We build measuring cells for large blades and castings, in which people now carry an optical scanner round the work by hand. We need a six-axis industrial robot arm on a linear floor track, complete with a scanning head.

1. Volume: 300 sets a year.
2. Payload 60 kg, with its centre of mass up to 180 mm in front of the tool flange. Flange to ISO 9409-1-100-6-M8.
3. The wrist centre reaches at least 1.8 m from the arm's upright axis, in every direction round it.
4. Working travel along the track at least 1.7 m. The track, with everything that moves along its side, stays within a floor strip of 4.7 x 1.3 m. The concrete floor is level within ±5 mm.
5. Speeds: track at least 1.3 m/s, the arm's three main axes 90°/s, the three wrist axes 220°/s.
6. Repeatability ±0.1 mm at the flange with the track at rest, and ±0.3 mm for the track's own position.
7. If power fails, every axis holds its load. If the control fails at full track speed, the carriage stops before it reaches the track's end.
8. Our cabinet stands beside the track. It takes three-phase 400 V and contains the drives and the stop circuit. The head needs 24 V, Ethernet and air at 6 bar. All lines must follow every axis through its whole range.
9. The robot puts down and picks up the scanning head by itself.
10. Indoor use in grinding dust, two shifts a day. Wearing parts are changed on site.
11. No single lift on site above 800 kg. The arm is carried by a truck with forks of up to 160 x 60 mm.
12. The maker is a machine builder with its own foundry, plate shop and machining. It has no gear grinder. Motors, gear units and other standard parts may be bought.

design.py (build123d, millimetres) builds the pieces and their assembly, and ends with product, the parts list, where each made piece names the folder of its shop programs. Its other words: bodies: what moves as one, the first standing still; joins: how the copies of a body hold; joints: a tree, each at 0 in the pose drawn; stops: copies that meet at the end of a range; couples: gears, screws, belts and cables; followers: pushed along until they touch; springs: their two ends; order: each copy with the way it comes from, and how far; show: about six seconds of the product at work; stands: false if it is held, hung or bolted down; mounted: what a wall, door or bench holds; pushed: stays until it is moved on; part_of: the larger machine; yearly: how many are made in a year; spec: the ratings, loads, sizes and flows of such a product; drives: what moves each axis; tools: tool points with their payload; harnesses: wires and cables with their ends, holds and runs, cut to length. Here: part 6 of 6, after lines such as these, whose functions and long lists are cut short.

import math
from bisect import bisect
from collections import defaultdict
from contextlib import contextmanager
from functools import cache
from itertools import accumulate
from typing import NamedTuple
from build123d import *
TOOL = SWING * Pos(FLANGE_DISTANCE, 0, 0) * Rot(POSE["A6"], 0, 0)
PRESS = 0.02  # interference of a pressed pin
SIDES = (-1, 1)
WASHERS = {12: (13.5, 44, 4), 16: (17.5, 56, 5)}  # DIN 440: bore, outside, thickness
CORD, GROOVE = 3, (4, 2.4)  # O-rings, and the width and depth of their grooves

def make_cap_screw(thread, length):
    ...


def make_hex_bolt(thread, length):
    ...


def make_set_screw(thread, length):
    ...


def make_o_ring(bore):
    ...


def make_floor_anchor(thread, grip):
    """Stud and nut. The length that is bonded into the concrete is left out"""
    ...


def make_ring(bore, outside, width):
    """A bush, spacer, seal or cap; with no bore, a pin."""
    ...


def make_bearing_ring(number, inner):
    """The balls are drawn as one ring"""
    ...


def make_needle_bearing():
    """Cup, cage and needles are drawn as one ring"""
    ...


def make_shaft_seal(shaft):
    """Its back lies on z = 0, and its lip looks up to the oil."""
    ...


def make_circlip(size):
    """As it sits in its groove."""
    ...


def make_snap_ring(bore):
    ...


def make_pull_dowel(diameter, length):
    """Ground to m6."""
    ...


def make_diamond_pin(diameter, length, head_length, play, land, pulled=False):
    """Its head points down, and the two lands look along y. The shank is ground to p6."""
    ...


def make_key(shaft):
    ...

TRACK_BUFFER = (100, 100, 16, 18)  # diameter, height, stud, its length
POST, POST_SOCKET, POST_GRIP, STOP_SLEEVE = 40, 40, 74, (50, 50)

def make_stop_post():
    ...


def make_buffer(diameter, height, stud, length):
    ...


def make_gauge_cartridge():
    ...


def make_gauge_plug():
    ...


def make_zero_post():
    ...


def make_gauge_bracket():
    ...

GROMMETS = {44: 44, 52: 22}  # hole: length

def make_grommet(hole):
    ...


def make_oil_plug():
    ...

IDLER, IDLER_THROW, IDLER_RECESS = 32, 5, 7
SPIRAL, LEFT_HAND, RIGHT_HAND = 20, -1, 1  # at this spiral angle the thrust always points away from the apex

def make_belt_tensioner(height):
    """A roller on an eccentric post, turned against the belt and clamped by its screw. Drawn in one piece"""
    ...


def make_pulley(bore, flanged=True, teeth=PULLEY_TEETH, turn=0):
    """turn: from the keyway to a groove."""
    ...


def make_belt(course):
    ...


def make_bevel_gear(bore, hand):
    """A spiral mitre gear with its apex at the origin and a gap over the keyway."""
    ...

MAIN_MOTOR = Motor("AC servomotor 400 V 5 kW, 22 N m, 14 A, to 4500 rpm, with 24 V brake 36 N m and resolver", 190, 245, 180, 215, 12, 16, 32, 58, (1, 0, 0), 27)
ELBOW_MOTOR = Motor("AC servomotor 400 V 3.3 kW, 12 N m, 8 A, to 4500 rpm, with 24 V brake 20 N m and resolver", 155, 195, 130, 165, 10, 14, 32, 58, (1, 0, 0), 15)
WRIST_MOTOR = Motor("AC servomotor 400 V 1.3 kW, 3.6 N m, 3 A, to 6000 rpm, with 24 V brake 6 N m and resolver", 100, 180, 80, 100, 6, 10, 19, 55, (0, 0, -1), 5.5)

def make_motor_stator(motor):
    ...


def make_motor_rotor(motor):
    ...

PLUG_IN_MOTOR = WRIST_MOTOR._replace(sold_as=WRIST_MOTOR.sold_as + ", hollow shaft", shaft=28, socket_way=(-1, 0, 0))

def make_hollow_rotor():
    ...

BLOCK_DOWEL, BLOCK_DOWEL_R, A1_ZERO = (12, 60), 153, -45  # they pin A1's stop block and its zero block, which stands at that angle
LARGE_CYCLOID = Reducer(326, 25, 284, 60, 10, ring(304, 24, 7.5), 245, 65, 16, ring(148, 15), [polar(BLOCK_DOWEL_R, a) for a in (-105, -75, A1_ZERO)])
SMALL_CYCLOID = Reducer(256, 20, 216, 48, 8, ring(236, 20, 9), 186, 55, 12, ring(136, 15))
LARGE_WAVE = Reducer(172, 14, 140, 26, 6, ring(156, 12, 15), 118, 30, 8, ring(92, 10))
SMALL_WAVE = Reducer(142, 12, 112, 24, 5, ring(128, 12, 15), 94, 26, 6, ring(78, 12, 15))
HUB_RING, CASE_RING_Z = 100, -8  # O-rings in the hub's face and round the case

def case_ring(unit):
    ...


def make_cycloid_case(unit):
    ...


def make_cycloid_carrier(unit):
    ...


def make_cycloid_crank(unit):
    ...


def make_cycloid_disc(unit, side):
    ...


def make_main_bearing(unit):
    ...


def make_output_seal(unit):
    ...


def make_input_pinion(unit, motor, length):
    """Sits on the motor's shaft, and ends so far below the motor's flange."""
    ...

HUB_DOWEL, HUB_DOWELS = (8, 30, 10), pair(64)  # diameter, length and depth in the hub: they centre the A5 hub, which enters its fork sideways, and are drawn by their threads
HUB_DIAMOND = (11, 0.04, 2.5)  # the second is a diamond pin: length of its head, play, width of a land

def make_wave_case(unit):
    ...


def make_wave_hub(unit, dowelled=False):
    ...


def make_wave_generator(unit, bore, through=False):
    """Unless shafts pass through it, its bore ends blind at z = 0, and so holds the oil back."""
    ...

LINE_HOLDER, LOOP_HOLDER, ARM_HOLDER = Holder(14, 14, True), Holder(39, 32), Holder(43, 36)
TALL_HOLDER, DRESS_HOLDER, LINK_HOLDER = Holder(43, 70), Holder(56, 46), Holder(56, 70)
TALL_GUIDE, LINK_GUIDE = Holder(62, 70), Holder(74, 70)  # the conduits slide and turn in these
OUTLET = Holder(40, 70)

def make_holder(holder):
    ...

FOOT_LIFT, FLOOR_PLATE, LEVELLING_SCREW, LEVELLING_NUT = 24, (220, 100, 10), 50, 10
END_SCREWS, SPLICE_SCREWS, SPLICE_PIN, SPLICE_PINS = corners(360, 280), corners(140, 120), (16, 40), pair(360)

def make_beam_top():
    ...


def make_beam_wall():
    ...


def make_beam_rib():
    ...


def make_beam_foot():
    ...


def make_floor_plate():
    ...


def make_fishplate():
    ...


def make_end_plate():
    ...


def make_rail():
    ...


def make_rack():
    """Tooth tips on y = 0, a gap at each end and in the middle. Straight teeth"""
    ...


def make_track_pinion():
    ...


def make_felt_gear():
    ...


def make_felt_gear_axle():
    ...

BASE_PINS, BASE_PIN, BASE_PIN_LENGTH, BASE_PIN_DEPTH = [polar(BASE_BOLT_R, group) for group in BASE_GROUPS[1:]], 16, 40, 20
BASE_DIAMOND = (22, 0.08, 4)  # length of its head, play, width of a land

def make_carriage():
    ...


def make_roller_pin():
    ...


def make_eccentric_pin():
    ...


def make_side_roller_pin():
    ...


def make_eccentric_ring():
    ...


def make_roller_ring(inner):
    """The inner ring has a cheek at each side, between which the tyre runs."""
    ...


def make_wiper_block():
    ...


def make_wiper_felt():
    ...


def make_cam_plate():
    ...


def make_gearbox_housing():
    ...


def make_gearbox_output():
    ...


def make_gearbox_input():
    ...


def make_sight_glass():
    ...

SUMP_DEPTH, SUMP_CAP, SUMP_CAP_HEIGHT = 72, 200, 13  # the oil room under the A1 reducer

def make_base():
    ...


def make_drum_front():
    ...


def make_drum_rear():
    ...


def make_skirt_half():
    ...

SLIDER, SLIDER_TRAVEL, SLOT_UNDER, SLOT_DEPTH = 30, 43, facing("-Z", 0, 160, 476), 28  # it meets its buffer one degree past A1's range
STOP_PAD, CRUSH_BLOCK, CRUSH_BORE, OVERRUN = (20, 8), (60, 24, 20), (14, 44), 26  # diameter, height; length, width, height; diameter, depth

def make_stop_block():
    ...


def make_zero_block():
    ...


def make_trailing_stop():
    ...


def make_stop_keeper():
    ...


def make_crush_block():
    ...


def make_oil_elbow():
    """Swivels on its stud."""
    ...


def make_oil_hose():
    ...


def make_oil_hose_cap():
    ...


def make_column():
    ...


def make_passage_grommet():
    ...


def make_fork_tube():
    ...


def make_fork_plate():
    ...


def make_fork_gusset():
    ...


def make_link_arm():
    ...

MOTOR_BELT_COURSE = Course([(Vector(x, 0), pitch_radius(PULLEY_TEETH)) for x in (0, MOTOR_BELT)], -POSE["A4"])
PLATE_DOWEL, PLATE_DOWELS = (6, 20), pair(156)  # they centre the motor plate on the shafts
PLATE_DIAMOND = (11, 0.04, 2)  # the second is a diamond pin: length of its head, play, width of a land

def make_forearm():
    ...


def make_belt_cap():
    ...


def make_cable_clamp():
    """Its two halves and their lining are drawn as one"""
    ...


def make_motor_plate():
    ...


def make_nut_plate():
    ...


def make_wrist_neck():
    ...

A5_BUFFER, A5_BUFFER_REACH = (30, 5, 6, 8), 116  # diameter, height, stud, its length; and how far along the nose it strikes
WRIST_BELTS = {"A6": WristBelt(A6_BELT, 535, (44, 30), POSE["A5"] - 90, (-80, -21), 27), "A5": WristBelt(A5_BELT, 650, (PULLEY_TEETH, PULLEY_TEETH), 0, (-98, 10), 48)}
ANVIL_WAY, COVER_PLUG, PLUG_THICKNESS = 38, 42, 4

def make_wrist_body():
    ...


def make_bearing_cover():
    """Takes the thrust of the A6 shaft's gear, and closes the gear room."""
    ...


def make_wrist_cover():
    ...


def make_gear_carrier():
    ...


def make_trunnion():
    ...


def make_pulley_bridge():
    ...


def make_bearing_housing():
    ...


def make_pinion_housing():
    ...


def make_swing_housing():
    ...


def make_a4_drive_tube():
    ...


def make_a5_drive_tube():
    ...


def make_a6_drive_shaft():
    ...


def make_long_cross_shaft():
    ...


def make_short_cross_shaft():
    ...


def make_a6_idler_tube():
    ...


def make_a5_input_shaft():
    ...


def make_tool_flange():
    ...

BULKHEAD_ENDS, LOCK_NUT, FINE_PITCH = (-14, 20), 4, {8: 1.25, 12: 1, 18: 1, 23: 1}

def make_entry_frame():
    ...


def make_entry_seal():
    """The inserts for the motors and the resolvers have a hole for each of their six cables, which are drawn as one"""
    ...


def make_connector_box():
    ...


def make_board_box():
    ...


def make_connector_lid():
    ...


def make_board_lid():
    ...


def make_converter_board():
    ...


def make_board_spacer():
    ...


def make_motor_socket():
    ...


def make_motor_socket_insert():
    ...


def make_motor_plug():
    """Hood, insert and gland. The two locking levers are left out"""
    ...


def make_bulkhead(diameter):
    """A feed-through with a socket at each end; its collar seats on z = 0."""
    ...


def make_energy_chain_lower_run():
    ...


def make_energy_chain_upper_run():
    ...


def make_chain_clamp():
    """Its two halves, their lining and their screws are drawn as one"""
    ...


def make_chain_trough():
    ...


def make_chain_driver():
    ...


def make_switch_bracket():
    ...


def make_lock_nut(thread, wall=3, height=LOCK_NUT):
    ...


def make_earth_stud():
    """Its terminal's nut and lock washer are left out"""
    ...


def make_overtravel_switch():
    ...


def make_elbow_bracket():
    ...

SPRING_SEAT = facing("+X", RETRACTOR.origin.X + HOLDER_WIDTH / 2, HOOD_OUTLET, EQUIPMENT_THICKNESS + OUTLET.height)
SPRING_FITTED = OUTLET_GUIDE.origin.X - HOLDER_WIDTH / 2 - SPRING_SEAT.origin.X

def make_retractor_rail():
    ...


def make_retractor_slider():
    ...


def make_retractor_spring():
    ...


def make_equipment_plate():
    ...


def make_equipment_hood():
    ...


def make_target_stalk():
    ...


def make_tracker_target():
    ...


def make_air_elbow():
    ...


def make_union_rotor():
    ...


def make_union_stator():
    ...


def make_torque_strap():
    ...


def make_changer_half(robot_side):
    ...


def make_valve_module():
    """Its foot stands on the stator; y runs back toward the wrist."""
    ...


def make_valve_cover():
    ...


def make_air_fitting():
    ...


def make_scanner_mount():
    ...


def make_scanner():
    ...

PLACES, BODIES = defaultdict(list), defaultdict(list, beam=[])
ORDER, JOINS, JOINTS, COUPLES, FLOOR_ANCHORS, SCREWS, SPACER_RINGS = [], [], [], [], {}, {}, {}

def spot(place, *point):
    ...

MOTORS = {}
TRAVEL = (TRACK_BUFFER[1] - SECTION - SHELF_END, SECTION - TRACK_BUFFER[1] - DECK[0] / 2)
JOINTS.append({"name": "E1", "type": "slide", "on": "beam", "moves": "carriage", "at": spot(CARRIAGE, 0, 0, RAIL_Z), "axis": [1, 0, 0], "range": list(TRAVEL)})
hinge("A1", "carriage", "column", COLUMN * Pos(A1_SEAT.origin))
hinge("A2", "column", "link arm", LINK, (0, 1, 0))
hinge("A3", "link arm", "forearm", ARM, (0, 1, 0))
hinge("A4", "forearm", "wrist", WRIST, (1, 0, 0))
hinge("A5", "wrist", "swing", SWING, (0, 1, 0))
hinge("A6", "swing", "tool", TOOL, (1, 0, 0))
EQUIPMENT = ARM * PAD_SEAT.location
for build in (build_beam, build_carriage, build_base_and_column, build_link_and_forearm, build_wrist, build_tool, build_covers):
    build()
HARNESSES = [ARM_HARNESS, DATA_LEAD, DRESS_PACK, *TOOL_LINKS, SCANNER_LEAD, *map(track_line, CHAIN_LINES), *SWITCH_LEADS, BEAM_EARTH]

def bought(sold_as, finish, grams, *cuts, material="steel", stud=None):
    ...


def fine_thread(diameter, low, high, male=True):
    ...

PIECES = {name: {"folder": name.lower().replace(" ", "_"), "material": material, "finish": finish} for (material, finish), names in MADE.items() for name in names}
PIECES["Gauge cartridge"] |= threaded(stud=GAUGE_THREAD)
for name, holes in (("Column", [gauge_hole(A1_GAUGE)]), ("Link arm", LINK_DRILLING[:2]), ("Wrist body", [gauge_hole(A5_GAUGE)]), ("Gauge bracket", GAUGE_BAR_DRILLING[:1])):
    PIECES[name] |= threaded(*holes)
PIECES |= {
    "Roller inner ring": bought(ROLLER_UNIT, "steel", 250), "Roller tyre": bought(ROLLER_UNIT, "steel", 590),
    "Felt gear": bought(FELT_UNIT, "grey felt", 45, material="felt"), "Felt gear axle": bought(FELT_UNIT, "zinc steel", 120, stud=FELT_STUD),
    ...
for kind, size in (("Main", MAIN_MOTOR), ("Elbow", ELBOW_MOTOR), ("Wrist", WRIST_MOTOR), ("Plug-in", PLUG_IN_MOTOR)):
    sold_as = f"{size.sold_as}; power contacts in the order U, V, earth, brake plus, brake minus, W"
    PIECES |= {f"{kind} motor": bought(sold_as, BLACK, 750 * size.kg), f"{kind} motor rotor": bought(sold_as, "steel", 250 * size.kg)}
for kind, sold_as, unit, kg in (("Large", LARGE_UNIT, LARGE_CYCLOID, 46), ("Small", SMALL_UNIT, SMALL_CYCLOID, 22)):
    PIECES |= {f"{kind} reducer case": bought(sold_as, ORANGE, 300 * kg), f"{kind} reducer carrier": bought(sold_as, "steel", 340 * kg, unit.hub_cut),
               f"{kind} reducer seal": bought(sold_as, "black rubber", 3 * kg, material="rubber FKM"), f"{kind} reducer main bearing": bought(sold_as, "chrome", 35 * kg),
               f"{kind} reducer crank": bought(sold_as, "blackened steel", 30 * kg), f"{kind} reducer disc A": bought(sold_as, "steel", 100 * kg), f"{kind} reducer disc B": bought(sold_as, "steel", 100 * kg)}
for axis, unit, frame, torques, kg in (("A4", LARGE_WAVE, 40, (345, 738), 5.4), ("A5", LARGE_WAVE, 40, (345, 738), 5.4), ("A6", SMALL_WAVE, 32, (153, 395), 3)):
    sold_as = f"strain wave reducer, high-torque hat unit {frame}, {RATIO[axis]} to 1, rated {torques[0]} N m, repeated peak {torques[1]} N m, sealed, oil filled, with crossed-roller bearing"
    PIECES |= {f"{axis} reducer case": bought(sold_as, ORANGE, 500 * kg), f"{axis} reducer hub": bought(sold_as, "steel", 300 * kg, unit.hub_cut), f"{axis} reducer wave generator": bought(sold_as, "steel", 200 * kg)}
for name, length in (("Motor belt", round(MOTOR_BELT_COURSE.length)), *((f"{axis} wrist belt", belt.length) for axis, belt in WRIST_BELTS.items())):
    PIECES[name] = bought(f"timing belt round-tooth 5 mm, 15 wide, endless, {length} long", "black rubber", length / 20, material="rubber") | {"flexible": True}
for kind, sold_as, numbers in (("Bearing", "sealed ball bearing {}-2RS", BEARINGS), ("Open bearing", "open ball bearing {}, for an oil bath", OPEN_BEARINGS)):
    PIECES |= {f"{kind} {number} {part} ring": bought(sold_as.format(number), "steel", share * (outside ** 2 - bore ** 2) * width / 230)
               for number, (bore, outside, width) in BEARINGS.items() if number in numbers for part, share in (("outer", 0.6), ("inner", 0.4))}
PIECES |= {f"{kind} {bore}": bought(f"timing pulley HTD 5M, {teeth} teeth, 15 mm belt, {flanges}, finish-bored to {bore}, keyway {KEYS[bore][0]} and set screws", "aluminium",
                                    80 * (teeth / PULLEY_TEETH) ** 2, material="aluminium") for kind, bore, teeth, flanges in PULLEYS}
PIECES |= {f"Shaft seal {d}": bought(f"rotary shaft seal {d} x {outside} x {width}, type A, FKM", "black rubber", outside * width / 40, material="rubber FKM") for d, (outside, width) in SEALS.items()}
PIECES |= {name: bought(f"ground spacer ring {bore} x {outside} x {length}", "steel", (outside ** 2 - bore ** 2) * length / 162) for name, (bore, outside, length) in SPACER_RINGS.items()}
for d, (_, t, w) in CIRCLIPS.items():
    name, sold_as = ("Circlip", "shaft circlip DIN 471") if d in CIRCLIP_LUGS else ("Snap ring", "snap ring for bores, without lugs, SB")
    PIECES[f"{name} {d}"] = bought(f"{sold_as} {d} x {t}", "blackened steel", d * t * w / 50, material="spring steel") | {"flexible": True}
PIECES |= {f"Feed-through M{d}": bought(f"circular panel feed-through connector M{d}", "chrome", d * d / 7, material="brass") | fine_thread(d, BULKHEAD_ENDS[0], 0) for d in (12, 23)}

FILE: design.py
PIECES |= {f"{kind} holder": bought(f"hinged conduit clip {size.bore}, {size.height} high", "black plastic", size.bore + size.height, material="PA6")
           for kind, size in (("Line", LINE_HOLDER), ("Loop", LOOP_HOLDER), ("Arm", ARM_HOLDER), ("Tall", TALL_HOLDER), ("Dress", DRESS_HOLDER), ("Link", LINK_HOLDER))}
PIECES |= {f"O-ring {bore}": bought(f"O-ring {bore} x {CORD}", "black rubber", bore / 25, material="rubber FKM") for bore in (HUB_RING, case_ring(SMALL_CYCLOID), case_ring(LARGE_CYCLOID))}
PIECES |= {f"Grommet {hole}": bought(f"slit rubber grommet for a {hole} mm hole", "black rubber", hole / 3, material="rubber") for hole in GROMMETS}
PIECES |= {f"Belt tensioner {height}": bought(f"eccentric belt tensioner, roller {IDLER}, {height} high", "steel", height + 35) for height in (belt.height for belt in WRIST_BELTS.values())}
PIECES |= {f"Lock nut M{d}": bought(f"panel nut M{d}x{FINE_PITCH[d]}", "chrome", d / 2.5, material="brass") | fine_thread(d, 0, LOCK_NUT, False) for d in FINE_PITCH}
SCREW_FINISH = {"Cap screw": "blackened steel", "Painted screw": "#b8561f paint", "Bright screw": "zinc steel", "Hex bolt": "zinc steel"}
PIECES |= {name: {"bought": f"{'ISO4017' if kind == 'Hex bolt' else 'ISO4762'} M{thread}x{length}", "finish": SCREW_FINISH[kind]} for name, (kind, thread, length) in SCREWS.items()}
PIECES |= {name: bought(f"bonded floor anchor, size {thread}, for a fixture {grip} thick", "zinc steel", thread ** 2 * (2 * thread + grip) / 160, stud=(thread, grip)) | {"hosted": True}
           for name, (thread, grip) in FLOOR_ANCHORS.items()}


def copies(name, piece):
    return [place * piece for place in PLACES[name]]


if __name__ == "__main__":
    assembly = Compound(children=[
        *copies("Switch bracket", make_switch_bracket()),  # Switch bracket
        *copies("Floor anchor M8x3", make_floor_anchor(8, 3)),  # Floor anchor M8x3
        *copies("Overtravel switch", make_overtravel_switch()),  # Overtravel switch
        *copies("Lock nut M18", make_lock_nut(18)),  # Lock nut M18
        *copies("Floor plate", make_floor_plate()),  # Floor plate
        *copies("Beam foot", make_beam_foot()),  # Beam foot
        *copies("Beam wall", make_beam_wall()),  # Beam wall
        *copies("Beam rib", make_beam_rib()),  # Beam rib
        *copies("Beam top", make_beam_top()),  # Beam top
        *copies("Levelling nut", make_lock_nut(20, 5, LEVELLING_NUT)),  # Levelling nut
        *copies("Levelling screw", make_hex_bolt(20, LEVELLING_SCREW)),  # Levelling screw
        *copies("Splice pin", make_ring(0, *SPLICE_PIN)),  # Splice pin
        *copies("Floor anchor M16x44", make_floor_anchor(16, 44)),  # Floor anchor M16x44
        *copies("Fishplate", make_fishplate()),  # Fishplate
        *copies("Hex bolt M12x25", make_hex_bolt(12, 25)),  # Hex bolt M12x25
        *copies("Rail", make_rail()),  # Rail
        *copies("Rack", make_rack()),  # Rack
        *copies("Hex bolt M12x60", make_hex_bolt(12, 60)),  # Hex bolt M12x60
        *copies("Carriage", make_carriage()),  # Carriage
        *copies("Roller tyre", make_roller_ring(False)),  # Roller tyre
        *copies("Roller inner ring", make_roller_ring(True)),  # Roller inner ring
        *copies("Eccentric pin", make_eccentric_pin()),  # Eccentric pin
        *copies("End washer 12", make_ring(*WASHERS[12])),  # End washer 12
        *copies("Hex bolt M12x20", make_hex_bolt(12, 20)),  # Hex bolt M12x20
        *copies("Roller pin", make_roller_pin()),  # Roller pin
        *copies("Set screw M12x20", make_set_screw(12, 20)),  # Set screw M12x20
        *copies("Side roller pin", make_side_roller_pin()),  # Side roller pin
        *copies("Cap screw M10x90", make_cap_screw(10, 90)),  # Cap screw M10x90
        *copies("Felt gear", make_felt_gear()),  # Felt gear
        *copies("Felt gear axle", make_felt_gear_axle()),  # Felt gear axle
        *copies("Wiper block", make_wiper_block()),  # Wiper block
        *copies("Wiper felt", make_wiper_felt()),  # Wiper felt
        *copies("Cap screw M6x90", make_cap_screw(6, 90)),  # Cap screw M6x90
        *copies("End plate", make_end_plate()),  # End plate
        *copies("Hex bolt M16x45", make_hex_bolt(16, 45)),  # Hex bolt M16x45
        *copies("Earth stud", make_earth_stud()),  # Earth stud
        *copies("Track buffer", make_buffer(*TRACK_BUFFER)),  # Track buffer
        *copies("Cam plate", make_cam_plate()),  # Cam plate
        *copies("Hex bolt M10x20", make_hex_bolt(10, 20)),  # Hex bolt M10x20
        *copies("Eccentric ring", make_eccentric_ring()),  # Eccentric ring
        *copies("Gearbox housing", make_gearbox_housing()),  # Gearbox housing
        *copies("Gearbox output", make_gearbox_output()),  # Gearbox output
        *copies("Gearbox input", make_gearbox_input()),  # Gearbox input
        *copies("Gearbox sight glass", make_sight_glass()),  # Gearbox sight glass
        *copies("Track pinion", make_track_pinion()),  # Track pinion
        *copies("End washer 16", make_ring(*WASHERS[16])),  # End washer 16
        *copies("Hex bolt M16x35", make_hex_bolt(16, 35)),  # Hex bolt M16x35
        *copies("Hex bolt M12x45", make_hex_bolt(12, 45)),  # Hex bolt M12x45
        *copies("Main motor", make_motor_stator(MAIN_MOTOR)),  # Main motor
        *copies("Main motor rotor", make_motor_rotor(MAIN_MOTOR)),  # Main motor rotor
        *copies("Cap screw M12x35", make_cap_screw(12, 35)),  # Cap screw M12x35
        *copies("Chain trough", make_chain_trough()),  # Chain trough
        *copies("Energy chain lower run", make_energy_chain_lower_run()),  # Energy chain lower run
        *copies("Energy chain upper run", make_energy_chain_upper_run()),  # Energy chain upper run
        *copies("Floor anchor M8x7", make_floor_anchor(8, 7)),  # Floor anchor M8x7
        *copies("Chain driver", make_chain_driver()),  # Chain driver
        *copies("Chain clamp", make_chain_clamp()),  # Chain clamp
        *copies("Cap screw M6x22", make_cap_screw(6, 22)),  # Cap screw M6x22
        *copies("Base pin", make_ring(0, BASE_PIN, BASE_PIN_LENGTH)),  # Base pin
        *copies("Base diamond pin", make_diamond_pin(BASE_PIN, BASE_PIN_LENGTH, *BASE_DIAMOND)),  # Base diamond pin
        *copies("Base", make_base()),  # Base
        *copies("Hex bolt M20x55", make_hex_bolt(20, 55)),  # Hex bolt M20x55
        *copies("Loop holder", make_holder(LOOP_HOLDER)),  # Loop holder
        *copies("Cap screw M6x25", make_cap_screw(6, 25)),  # Cap screw M6x25
        *copies("Sump cap", make_ring(0, SUMP_CAP + 0.5, SUMP_CAP_HEIGHT)),  # Sump cap
        *copies("Oil plug", make_oil_plug()),  # Oil plug
        *copies("Large reducer case", make_cycloid_case(LARGE_CYCLOID)),  # Large reducer case
        *copies("Large reducer carrier", make_cycloid_carrier(LARGE_CYCLOID)),  # Large reducer carrier
        *copies("Large reducer seal", make_output_seal(LARGE_CYCLOID)),  # Large reducer seal
        *copies("Large reducer main bearing", make_main_bearing(LARGE_CYCLOID)),  # Large reducer main bearing
        *copies("Large reducer crank", make_cycloid_crank(LARGE_CYCLOID)),  # Large reducer crank
        *copies("Large reducer disc A", make_cycloid_disc(LARGE_CYCLOID, 1)),  # Large reducer disc A
        *copies("Large reducer disc B", make_cycloid_disc(LARGE_CYCLOID, -1)),  # Large reducer disc B
        *copies("O-ring 279", make_o_ring(279)),  # O-ring 279
        *copies("O-ring 100", make_o_ring(100)),  # O-ring 100
        *copies("Painted screw M10x45", make_cap_screw(10, 45)),  # Painted screw M10x45
        *copies("Stop block", make_stop_block()),  # Stop block
        *copies("Zero block", make_zero_block()),  # Zero block
        *copies("Block dowel", make_pull_dowel(*BLOCK_DOWEL)),  # Block dowel
        *copies("Cap screw M10x55", make_cap_screw(10, 55)),  # Cap screw M10x55
        *copies("Column", make_column()),  # Column
        *copies("Trailing stop", make_trailing_stop()),  # Trailing stop
        *copies("Stop keeper", make_stop_keeper()),  # Stop keeper
        *copies("Crush block", make_crush_block()),  # Crush block
        *copies("Stop pad", make_buffer(*STOP_PAD, CRUSH_BORE[0] + 0.4, 10)),  # Stop pad
        *copies("Cap screw M5x30", make_cap_screw(5, 30)),  # Cap screw M5x30
        *copies("Oil elbow", make_oil_elbow()),  # Oil elbow
        *copies("Oil hose", make_oil_hose()),  # Oil hose
        *copies("Oil hose cap", make_oil_hose_cap()),  # Oil hose cap
        *copies("Hex bolt M16x30", make_hex_bolt(16, 30)),  # Hex bolt M16x30
        *copies("Passage grommet", make_passage_grommet()),  # Passage grommet
        *copies("Cap screw M16x50", make_cap_screw(16, 50)),  # Cap screw M16x50
        *copies("A1 input pinion", make_input_pinion(LARGE_CYCLOID, MAIN_MOTOR, 174)),  # A1 input pinion
        *copies("Set screw M8x8", make_set_screw(8, 8)),  # Set screw M8x8
        *copies("Arm holder", make_holder(ARM_HOLDER)),  # Arm holder
        *copies("Dress holder", make_holder(DRESS_HOLDER)),  # Dress holder
        *copies("A2 input pinion", make_input_pinion(LARGE_CYCLOID, MAIN_MOTOR, 84)),  # A2 input pinion
        *copies("Stop post", make_stop_post()),  # Stop post
        *copies("Stop sleeve", make_ring(POST, *STOP_SLEEVE)),  # Stop sleeve
        *copies("Zero post", make_zero_post()),  # Zero post
        *copies("Grommet 44", make_grommet(44)),  # Grommet 44
        *copies("Gauge cartridge", make_gauge_cartridge()),  # Gauge cartridge
        *copies("Gauge plug", make_gauge_plug()),  # Gauge plug
        *copies("Link arm", make_link_arm()),  # Link arm
        *copies("Forearm", make_forearm()),  # Forearm
        *copies("Small reducer case", make_cycloid_case(SMALL_CYCLOID)),  # Small reducer case
        *copies("Small reducer carrier", make_cycloid_carrier(SMALL_CYCLOID)),  # Small reducer carrier
        *copies("Small reducer seal", make_output_seal(SMALL_CYCLOID)),  # Small reducer seal
        *copies("Small reducer main bearing", make_main_bearing(SMALL_CYCLOID)),  # Small reducer main bearing
        *copies("Small reducer crank", make_cycloid_crank(SMALL_CYCLOID)),  # Small reducer crank
        *copies("Small reducer disc A", make_cycloid_disc(SMALL_CYCLOID, 1)),  # Small reducer disc A
        *copies("Small reducer disc B", make_cycloid_disc(SMALL_CYCLOID, -1)),  # Small reducer disc B
        *copies("O-ring 211", make_o_ring(211)),  # O-ring 211
        *copies("Painted screw M8x40", make_cap_screw(8, 40)),  # Painted screw M8x40
        *copies("Grommet 52", make_grommet(52)),  # Grommet 52
        *copies("Thread plug", make_gauge_plug()),  # Thread plug
        *copies("Cable clamp", make_cable_clamp()),  # Cable clamp
        *copies("Cap screw M5x16", make_cap_screw(5, 16)),  # Cap screw M5x16
        *copies("Elbow bracket", make_elbow_bracket()),  # Elbow bracket
        *copies("Cap screw M8x130", make_cap_screw(8, 130)),  # Cap screw M8x130
        *copies("Cap screw M12x40", make_cap_screw(12, 40)),  # Cap screw M12x40
        *copies("Elbow motor", make_motor_stator(ELBOW_MOTOR)),  # Elbow motor
        *copies("Elbow motor rotor", make_motor_rotor(ELBOW_MOTOR)),  # Elbow motor rotor
        *copies("A3 input pinion", make_input_pinion(SMALL_CYCLOID, ELBOW_MOTOR, 153)),  # A3 input pinion
        *copies("Cap screw M10x35", make_cap_screw(10, 35)),  # Cap screw M10x35
        *copies("Tall holder", make_holder(TALL_HOLDER)),  # Tall holder
        *copies("Link holder", make_holder(LINK_HOLDER)),  # Link holder
        *copies("Tall guide", make_holder(TALL_GUIDE)),  # Tall guide
        *copies("Link guide", make_holder(LINK_GUIDE)),  # Link guide
        *copies("Wrist body", make_wrist_body()),  # Wrist body
        *copies("A6 drive shaft", make_a6_drive_shaft()),  # A6 drive shaft
        *copies("Circlip 15", make_circlip(15)),  # Circlip 15
        *copies("Key 5x5", make_key(15)),  # Key 5x5
        *copies("Right-hand mitre gear 15", make_bevel_gear(15, RIGHT_HAND)),  # Right-hand mitre gear 15
        *copies("Spacer 15x6", make_ring(*SPACER_RINGS["Spacer 15x6"])),  # Spacer 15x6
        *copies("Bearing 6002 outer ring", make_bearing_ring("6002", False)),  # Bearing 6002 outer ring
        *copies("Bearing 6002 inner ring", make_bearing_ring("6002", True)),  # Bearing 6002 inner ring
        *copies("Open bearing 6002 outer ring", make_bearing_ring("6002", False)),  # Open bearing 6002 outer ring
        *copies("Open bearing 6002 inner ring", make_bearing_ring("6002", True)),  # Open bearing 6002 inner ring
        *copies("Bearing cover", make_bearing_cover()),  # Bearing cover
        *copies("Cap screw M4x12", make_cap_screw(4, 12)),  # Cap screw M4x12
        *copies("A5 buffer", make_buffer(*A5_BUFFER)),  # A5 buffer
        *copies("A5 drive tube", make_a5_drive_tube()),  # A5 drive tube
        *copies("Needle bearing", make_needle_bearing()),  # Needle bearing
        *copies("Shaft seal 15", make_shaft_seal(15)),  # Shaft seal 15
        *copies("Bearing housing", make_bearing_housing()),  # Bearing housing
        *copies("Shaft seal 27", make_shaft_seal(27)),  # Shaft seal 27
        *copies("Bearing 6805 outer ring", make_bearing_ring("6805", False)),  # Bearing 6805 outer ring
        *copies("Bearing 6805 inner ring", make_bearing_ring("6805", True)),  # Bearing 6805 inner ring
        *copies("Open bearing 6805 outer ring", make_bearing_ring("6805", False)),  # Open bearing 6805 outer ring
        *copies("Open bearing 6805 inner ring", make_bearing_ring("6805", True)),  # Open bearing 6805 inner ring
        *copies("Snap ring 37", make_snap_ring(37)),  # Snap ring 37
        *copies("Spacer 25x5", make_ring(*SPACER_RINGS["Spacer 25x5"])),  # Spacer 25x5
        *copies("Key 6x4", make_key(25)),  # Key 6x4
        *copies("Mitre gear 25", make_bevel_gear(25, RIGHT_HAND)),  # Mitre gear 25
        *copies("Circlip 25", make_circlip(25)),  # Circlip 25
        *copies("A4 reducer case", make_wave_case(LARGE_WAVE)),  # A4 reducer case
        *copies("A4 reducer hub", make_wave_hub(LARGE_WAVE)),  # A4 reducer hub
        *copies("A4 reducer wave generator", make_wave_generator(LARGE_WAVE, 35, through=True)),  # A4 reducer wave generator
        *copies("A4 drive tube", make_a4_drive_tube()),  # A4 drive tube
        *copies("Wrist neck", make_wrist_neck()),  # Wrist neck
        *copies("Cap screw M8x25", make_cap_screw(8, 25)),  # Cap screw M8x25
        *copies("Swing housing", make_swing_housing()),  # Swing housing
        *copies("Pinion housing", make_pinion_housing()),  # Pinion housing
        *copies("Long cross shaft", make_long_cross_shaft()),  # Long cross shaft
        *copies("Spacer 15x1", make_ring(*SPACER_RINGS["Spacer 15x1"])),  # Spacer 15x1
        *copies("Mitre gear 15", make_bevel_gear(15, LEFT_HAND)),  # Mitre gear 15
        *copies("Shaft seal 18", make_shaft_seal(18)),  # Shaft seal 18
        *copies("A6 reducer case", make_wave_case(SMALL_WAVE)),  # A6 reducer case
        *copies("A6 reducer hub", make_wave_hub(SMALL_WAVE)),  # A6 reducer hub
        *copies("A6 reducer wave generator", make_wave_generator(SMALL_WAVE, 14)),  # A6 reducer wave generator
        *copies("Cap screw M5x20", make_cap_screw(5, 20)),  # Cap screw M5x20

        *copies("Shaft seal 70", make_shaft_seal(70)),  # Shaft seal 70
        *copies("Bearing 6814 outer ring", make_bearing_ring("6814", False)),  # Bearing 6814 outer ring
        *copies("Bearing 6814 inner ring", make_bearing_ring("6814", True)),  # Bearing 6814 inner ring
        *copies("Gauge bracket", make_gauge_bracket()),  # Gauge bracket
        *copies("Cap screw M6x20", make_cap_screw(6, 20)),  # Cap screw M6x20
        *copies("A5 reducer case", make_wave_case(LARGE_WAVE)),  # A5 reducer case
        *copies("A5 reducer hub", make_wave_hub(LARGE_WAVE, dowelled=True)),  # A5 reducer hub
        *copies("A5 reducer wave generator", make_wave_generator(LARGE_WAVE, 15)),  # A5 reducer wave generator
        *copies("A5 input shaft", make_a5_input_shaft()),  # A5 input shaft
        *copies("Trunnion", make_trunnion()),  # Trunnion
        *copies("A6 idler tube", make_a6_idler_tube()),  # A6 idler tube
        *copies("Spacer 25x1", make_ring(*SPACER_RINGS["Spacer 25x1"])),  # Spacer 25x1
        *copies("Shaft seal 30", make_shaft_seal(30)),  # Shaft seal 30
        *copies("Bearing 6906 outer ring", make_bearing_ring("6906", False)),  # Bearing 6906 outer ring
        *copies("Bearing 6906 inner ring", make_bearing_ring("6906", True)),  # Bearing 6906 inner ring
        *copies("Circlip 30", make_circlip(30)),  # Circlip 30
        *copies("Hub dowel", make_pull_dowel(*HUB_DOWEL[:2])),  # Hub dowel
        *copies("Hub diamond pin", make_diamond_pin(*HUB_DOWEL[:2], *HUB_DIAMOND, pulled=True)),  # Hub diamond pin
        *copies("Painted screw M8x20", make_cap_screw(8, 20)),  # Painted screw M8x20
        *copies("Gear carrier", make_gear_carrier()),  # Gear carrier
        *copies("Short cross shaft", make_short_cross_shaft()),  # Short cross shaft
        *copies("Pulley 14", make_pulley(14)),  # Pulley 14
        *copies("Plain pulley 14", make_pulley(14, flanged=False)),  # Plain pulley 14
        *copies("Step-up pulley 14", make_pulley(14, False, WRIST_BELTS["A6"].teeth[0], WRIST_BELTS["A6"].cross_turn)),  # Step-up pulley 14
        *copies("Pulley 30", make_pulley(30, teeth=WRIST_BELTS["A6"].teeth[1])),  # Pulley 30
        *copies("A6 wrist belt", make_belt(WRIST_BELTS["A6"].taut)),  # A6 wrist belt
        *copies("Belt tensioner 27", make_belt_tensioner(27)),  # Belt tensioner 27
        *copies("Cap screw M6x30", make_cap_screw(6, 30)),  # Cap screw M6x30
        *copies("A5 wrist belt", make_belt(WRIST_BELTS["A5"].taut)),  # A5 wrist belt
        *copies("Belt tensioner 48", make_belt_tensioner(48)),  # Belt tensioner 48
        *copies("Cap screw M6x50", make_cap_screw(6, 50)),  # Cap screw M6x50
        *copies("Bearing 6001 outer ring", make_bearing_ring("6001", False)),  # Bearing 6001 outer ring
        *copies("Bearing 6001 inner ring", make_bearing_ring("6001", True)),  # Bearing 6001 inner ring
        *copies("Pulley bridge", make_pulley_bridge()),  # Pulley bridge
        *copies("Wrist cover", make_wrist_cover()),  # Wrist cover
        *copies("Cover plug", make_ring(0, COVER_PLUG + 2 * PRESS, PLUG_THICKNESS)),  # Cover plug
        *copies("Painted screw M6x20", make_cap_screw(6, 20)),  # Painted screw M6x20
        *copies("Painted screw M8x30", make_cap_screw(8, 30)),  # Painted screw M8x30
        *copies("Bearing 6007 outer ring", make_bearing_ring("6007", False)),  # Bearing 6007 outer ring
        *copies("Bearing 6007 inner ring", make_bearing_ring("6007", True)),  # Bearing 6007 inner ring
        *copies("Circlip 35", make_circlip(35)),  # Circlip 35
        *copies("Pulley 35", make_pulley(35)),  # Pulley 35
        *copies("Pulley 25", make_pulley(25)),  # Pulley 25
        *copies("Spacer 25x2", make_ring(*SPACER_RINGS["Spacer 25x2"])),  # Spacer 25x2
        *copies("Motor belt", make_belt(MOTOR_BELT_COURSE)),  # Motor belt
        *copies("Plate dowel", make_ring(0, *PLATE_DOWEL)),  # Plate dowel
        *copies("Plate diamond pin", make_diamond_pin(*PLATE_DOWEL, *PLATE_DIAMOND)),  # Plate diamond pin
        *copies("Motor plate", make_motor_plate()),  # Motor plate
        *copies("Nut plate", make_nut_plate()),  # Nut plate
        *copies("Wrist motor", make_motor_stator(WRIST_MOTOR)),  # Wrist motor
        *copies("Wrist motor rotor", make_motor_rotor(WRIST_MOTOR)),  # Wrist motor rotor
        *copies("Pulley 19", make_pulley(19, flanged=False)),  # Pulley 19
        *copies("Plug-in motor", make_motor_stator(PLUG_IN_MOTOR)),  # Plug-in motor
        *copies("Plug-in motor rotor", make_hollow_rotor()),  # Plug-in motor rotor
        *copies("Belt cap", make_belt_cap()),  # Belt cap
        *copies("Tool flange", make_tool_flange()),  # Tool flange
        *copies("Flange pin", make_ring(0, 8, 20)),  # Flange pin
        *copies("Union rotor", make_union_rotor()),  # Union rotor
        *copies("Union stator", make_union_stator()),  # Union stator
        *copies("Cap screw M8x30", make_cap_screw(8, 30)),  # Cap screw M8x30
        *copies("Torque strap", make_torque_strap()),  # Torque strap
        *copies("Cap screw M6x16", make_cap_screw(6, 16)),  # Cap screw M6x16
        *copies("Changer robot side", make_changer_half(True)),  # Changer robot side
        *copies("Cap screw M8x35", make_cap_screw(8, 35)),  # Cap screw M8x35
        *copies("Scanner mount", make_scanner_mount()),  # Scanner mount
        *copies("Scanner", make_scanner()),  # Scanner
        *copies("Cap screw M6x40", make_cap_screw(6, 40)),  # Cap screw M6x40
        *copies("Changer tool side", make_changer_half(False)),  # Changer tool side
        *copies("Cap screw M8x40", make_cap_screw(8, 40)),  # Cap screw M8x40
        *copies("Valve module", make_valve_module()),  # Valve module
        *copies("Cap screw M6x12", make_cap_screw(6, 12)),  # Cap screw M6x12
        *copies("Valve module fitting", make_air_fitting()),  # Valve module fitting
        *copies("Valve module cover", make_valve_cover()),  # Valve module cover
        *copies("Blanking plug", make_buffer(9, 6, 4, 12)),  # Blanking plug
        *copies("Air elbow", make_air_elbow()),  # Air elbow
        *copies("Equipment plate", make_equipment_plate()),  # Equipment plate
        *copies("Cap screw M8x20", make_cap_screw(8, 20)),  # Cap screw M8x20
        *copies("Line holder", make_holder(LINE_HOLDER)),  # Line holder
        *copies("Retractor slider", make_retractor_slider()),  # Retractor slider
        *copies("Retractor rail", make_retractor_rail()),  # Retractor rail
        *copies("Cap screw M5x25", make_cap_screw(5, 25)),  # Cap screw M5x25
        *copies("Retractor spring", make_retractor_spring()),  # Retractor spring
        *copies("Outlet guide", make_holder(OUTLET)),  # Outlet guide
        *copies("Target stalk", make_target_stalk()),  # Target stalk
        *copies("Tracker target", make_tracker_target()),  # Tracker target
        *copies("Drum rear", make_drum_rear()),  # Drum rear
        *copies("Skirt half", make_skirt_half()),  # Skirt half
        *copies("Connector box", make_connector_box()),  # Connector box
        *copies("Entry frame", make_entry_frame()),  # Entry frame
        *copies("Entry seal", make_entry_seal()),  # Entry seal
        *copies("Motor socket", make_motor_socket()),  # Motor socket
        *copies("Motor socket insert", make_motor_socket_insert()),  # Motor socket insert
        *copies("Motor plug", make_motor_plug()),  # Motor plug
        *copies("Cap screw M4x10", make_cap_screw(4, 10)),  # Cap screw M4x10
        *copies("Feed-through M23", make_bulkhead(23)),  # Feed-through M23
        *copies("Feed-through M12", make_bulkhead(12)),  # Feed-through M12
        *copies("Air bulkhead", make_bulkhead(12)),  # Air bulkhead
        *copies("Lock nut M23", make_lock_nut(23)),  # Lock nut M23
        *copies("Lock nut M12", make_lock_nut(12)),  # Lock nut M12
        *copies("Lock nut M8", make_lock_nut(8)),  # Lock nut M8
        *copies("Connector lid", make_connector_lid()),  # Connector lid
        *copies("Board box", make_board_box()),  # Board box
        *copies("Cap screw M5x8", make_cap_screw(5, 8)),  # Cap screw M5x8
        *copies("Cap screw M5x12", make_cap_screw(5, 12)),  # Cap screw M5x12
        *copies("Board lid", make_board_lid()),  # Board lid
        *copies("Board spacer", make_board_spacer()),  # Board spacer
        *copies("Cap screw M3x8", make_cap_screw(3, 8)),  # Cap screw M3x8
        *copies("Converter board", make_converter_board()),  # Converter board
        *copies("Cap screw M3x6", make_cap_screw(3, 6)),  # Cap screw M3x6
        *copies("Drum front", make_drum_front()),  # Drum front
        *copies("Bright screw M6x12", make_cap_screw(6, 12)),  # Bright screw M6x12
        *copies("Fork plate", make_fork_plate()),  # Fork plate
        *copies("Fork gusset", make_fork_gusset()),  # Fork gusset
        *copies("Fork tube", make_fork_tube()),  # Fork tube
        *copies("Equipment hood", make_equipment_hood()),  # Equipment hood
    ])

# Joint: rated and peak torque (force on E1) after the gearing, and speed. The main gears pass 85 %, the wrist trains 70 %
RATINGS = {"E1": (3000, 7500, 1500), "A1": (2800, 7000, 128), "A2": (3700, 9200, 102), "A3": (1560, 3900, 128), "A4": (250, 560, 260), "A5": (240, 560, 245), "A6": (120, 300, 322)}
ARM_KG, CARRIAGE_KG, BEAM_KG, TOOL_KG = 665, 380, 1300, 35  # the carriage, the track at 325 kg a metre, and the tool with its dress pack are estimates
product = {
    "name": "Six-axis industrial robot on a linear track",
    "yearly": 300,
    "pieces": PIECES,
    "bodies": dict(BODIES),
    # Pulleys are locked by their own set screws, screws get thread locker, and the flanges of motors, housings and lids sealant
    "joins": JOINS,
    # E1 runs from buffer to buffer; in work it stays between the overtravel switches
    "joints": JOINTS,
    "couples": COUPLES,
    "stops": [{"joint": "E1", "at": end, "between": ["Carriage-1", f"Track buffer-{k}"]} for k, end in enumerate(TRAVEL, 1)]
    + [{"joint": "trailing stop", "at": end * SLIDER_TRAVEL, "between": ["Trailing stop-1", f"Stop pad-{k}"]} for k, end in enumerate(SIDES, 1)],
    "followers": [{"joint": "trailing stop", "between": ["Trailing stop-1", "Stop block-1"], "pushed": True}],
    "springs": [{"copy": "Retractor spring-1", "from": ["retractor", spot(EQUIPMENT * SPRING_SEAT.location)], "to": ["forearm", spot(EQUIPMENT * SPRING_SEAT.location, 0, 0, SPRING_FITTED)]}],
    "drives": [{"joint": axis, "by": list(MOTORS[axis][0]), "rated": rated, "peak": peak, "speed": speed, "brake": True, **({"with": "A4"} if axis in ("A5", "A6") else {})}
               for axis, (rated, peak, speed) in RATINGS.items()],
    "tools": [{"on": "Tool flange-1", "at": spot(TOOL), "payload_kg": 60}],
    "harnesses": HARNESSES,
    "order": ORDER,
    "show": [
        {"move": {"E1": -700, "A1": -35, "A2": 20, "A3": -25, "A4": 95, "A5": 125, "A6": -45}, "seconds": 2},
        {"move": {"E1": 900, "A1": 20, "A2": 35, "A3": -55, "A4": 70, "A5": 140, "A6": 135}, "seconds": 3},
        {"move": {"E1": 0, "A1": 0, "A2": 0, "A3": 0, "A4": 0, "A5": 0, "A6": 0}, "seconds": 2},
    ],
    "stands": False,
    "part_of": "robot cell with a concrete floor",
    "mounted": [f"{name}-{k + 1}" for name in ("Floor plate", "Chain trough", "Switch bracket") for k in range(len(PLACES[name]))],
    "spec": {"grams": 1000 * (ARM_KG + CARRIAGE_KG + BEAM_KG + TOOL_KG), "volts": 400, "mates": [["Tool flange-1", "PCD 100"]]},
}
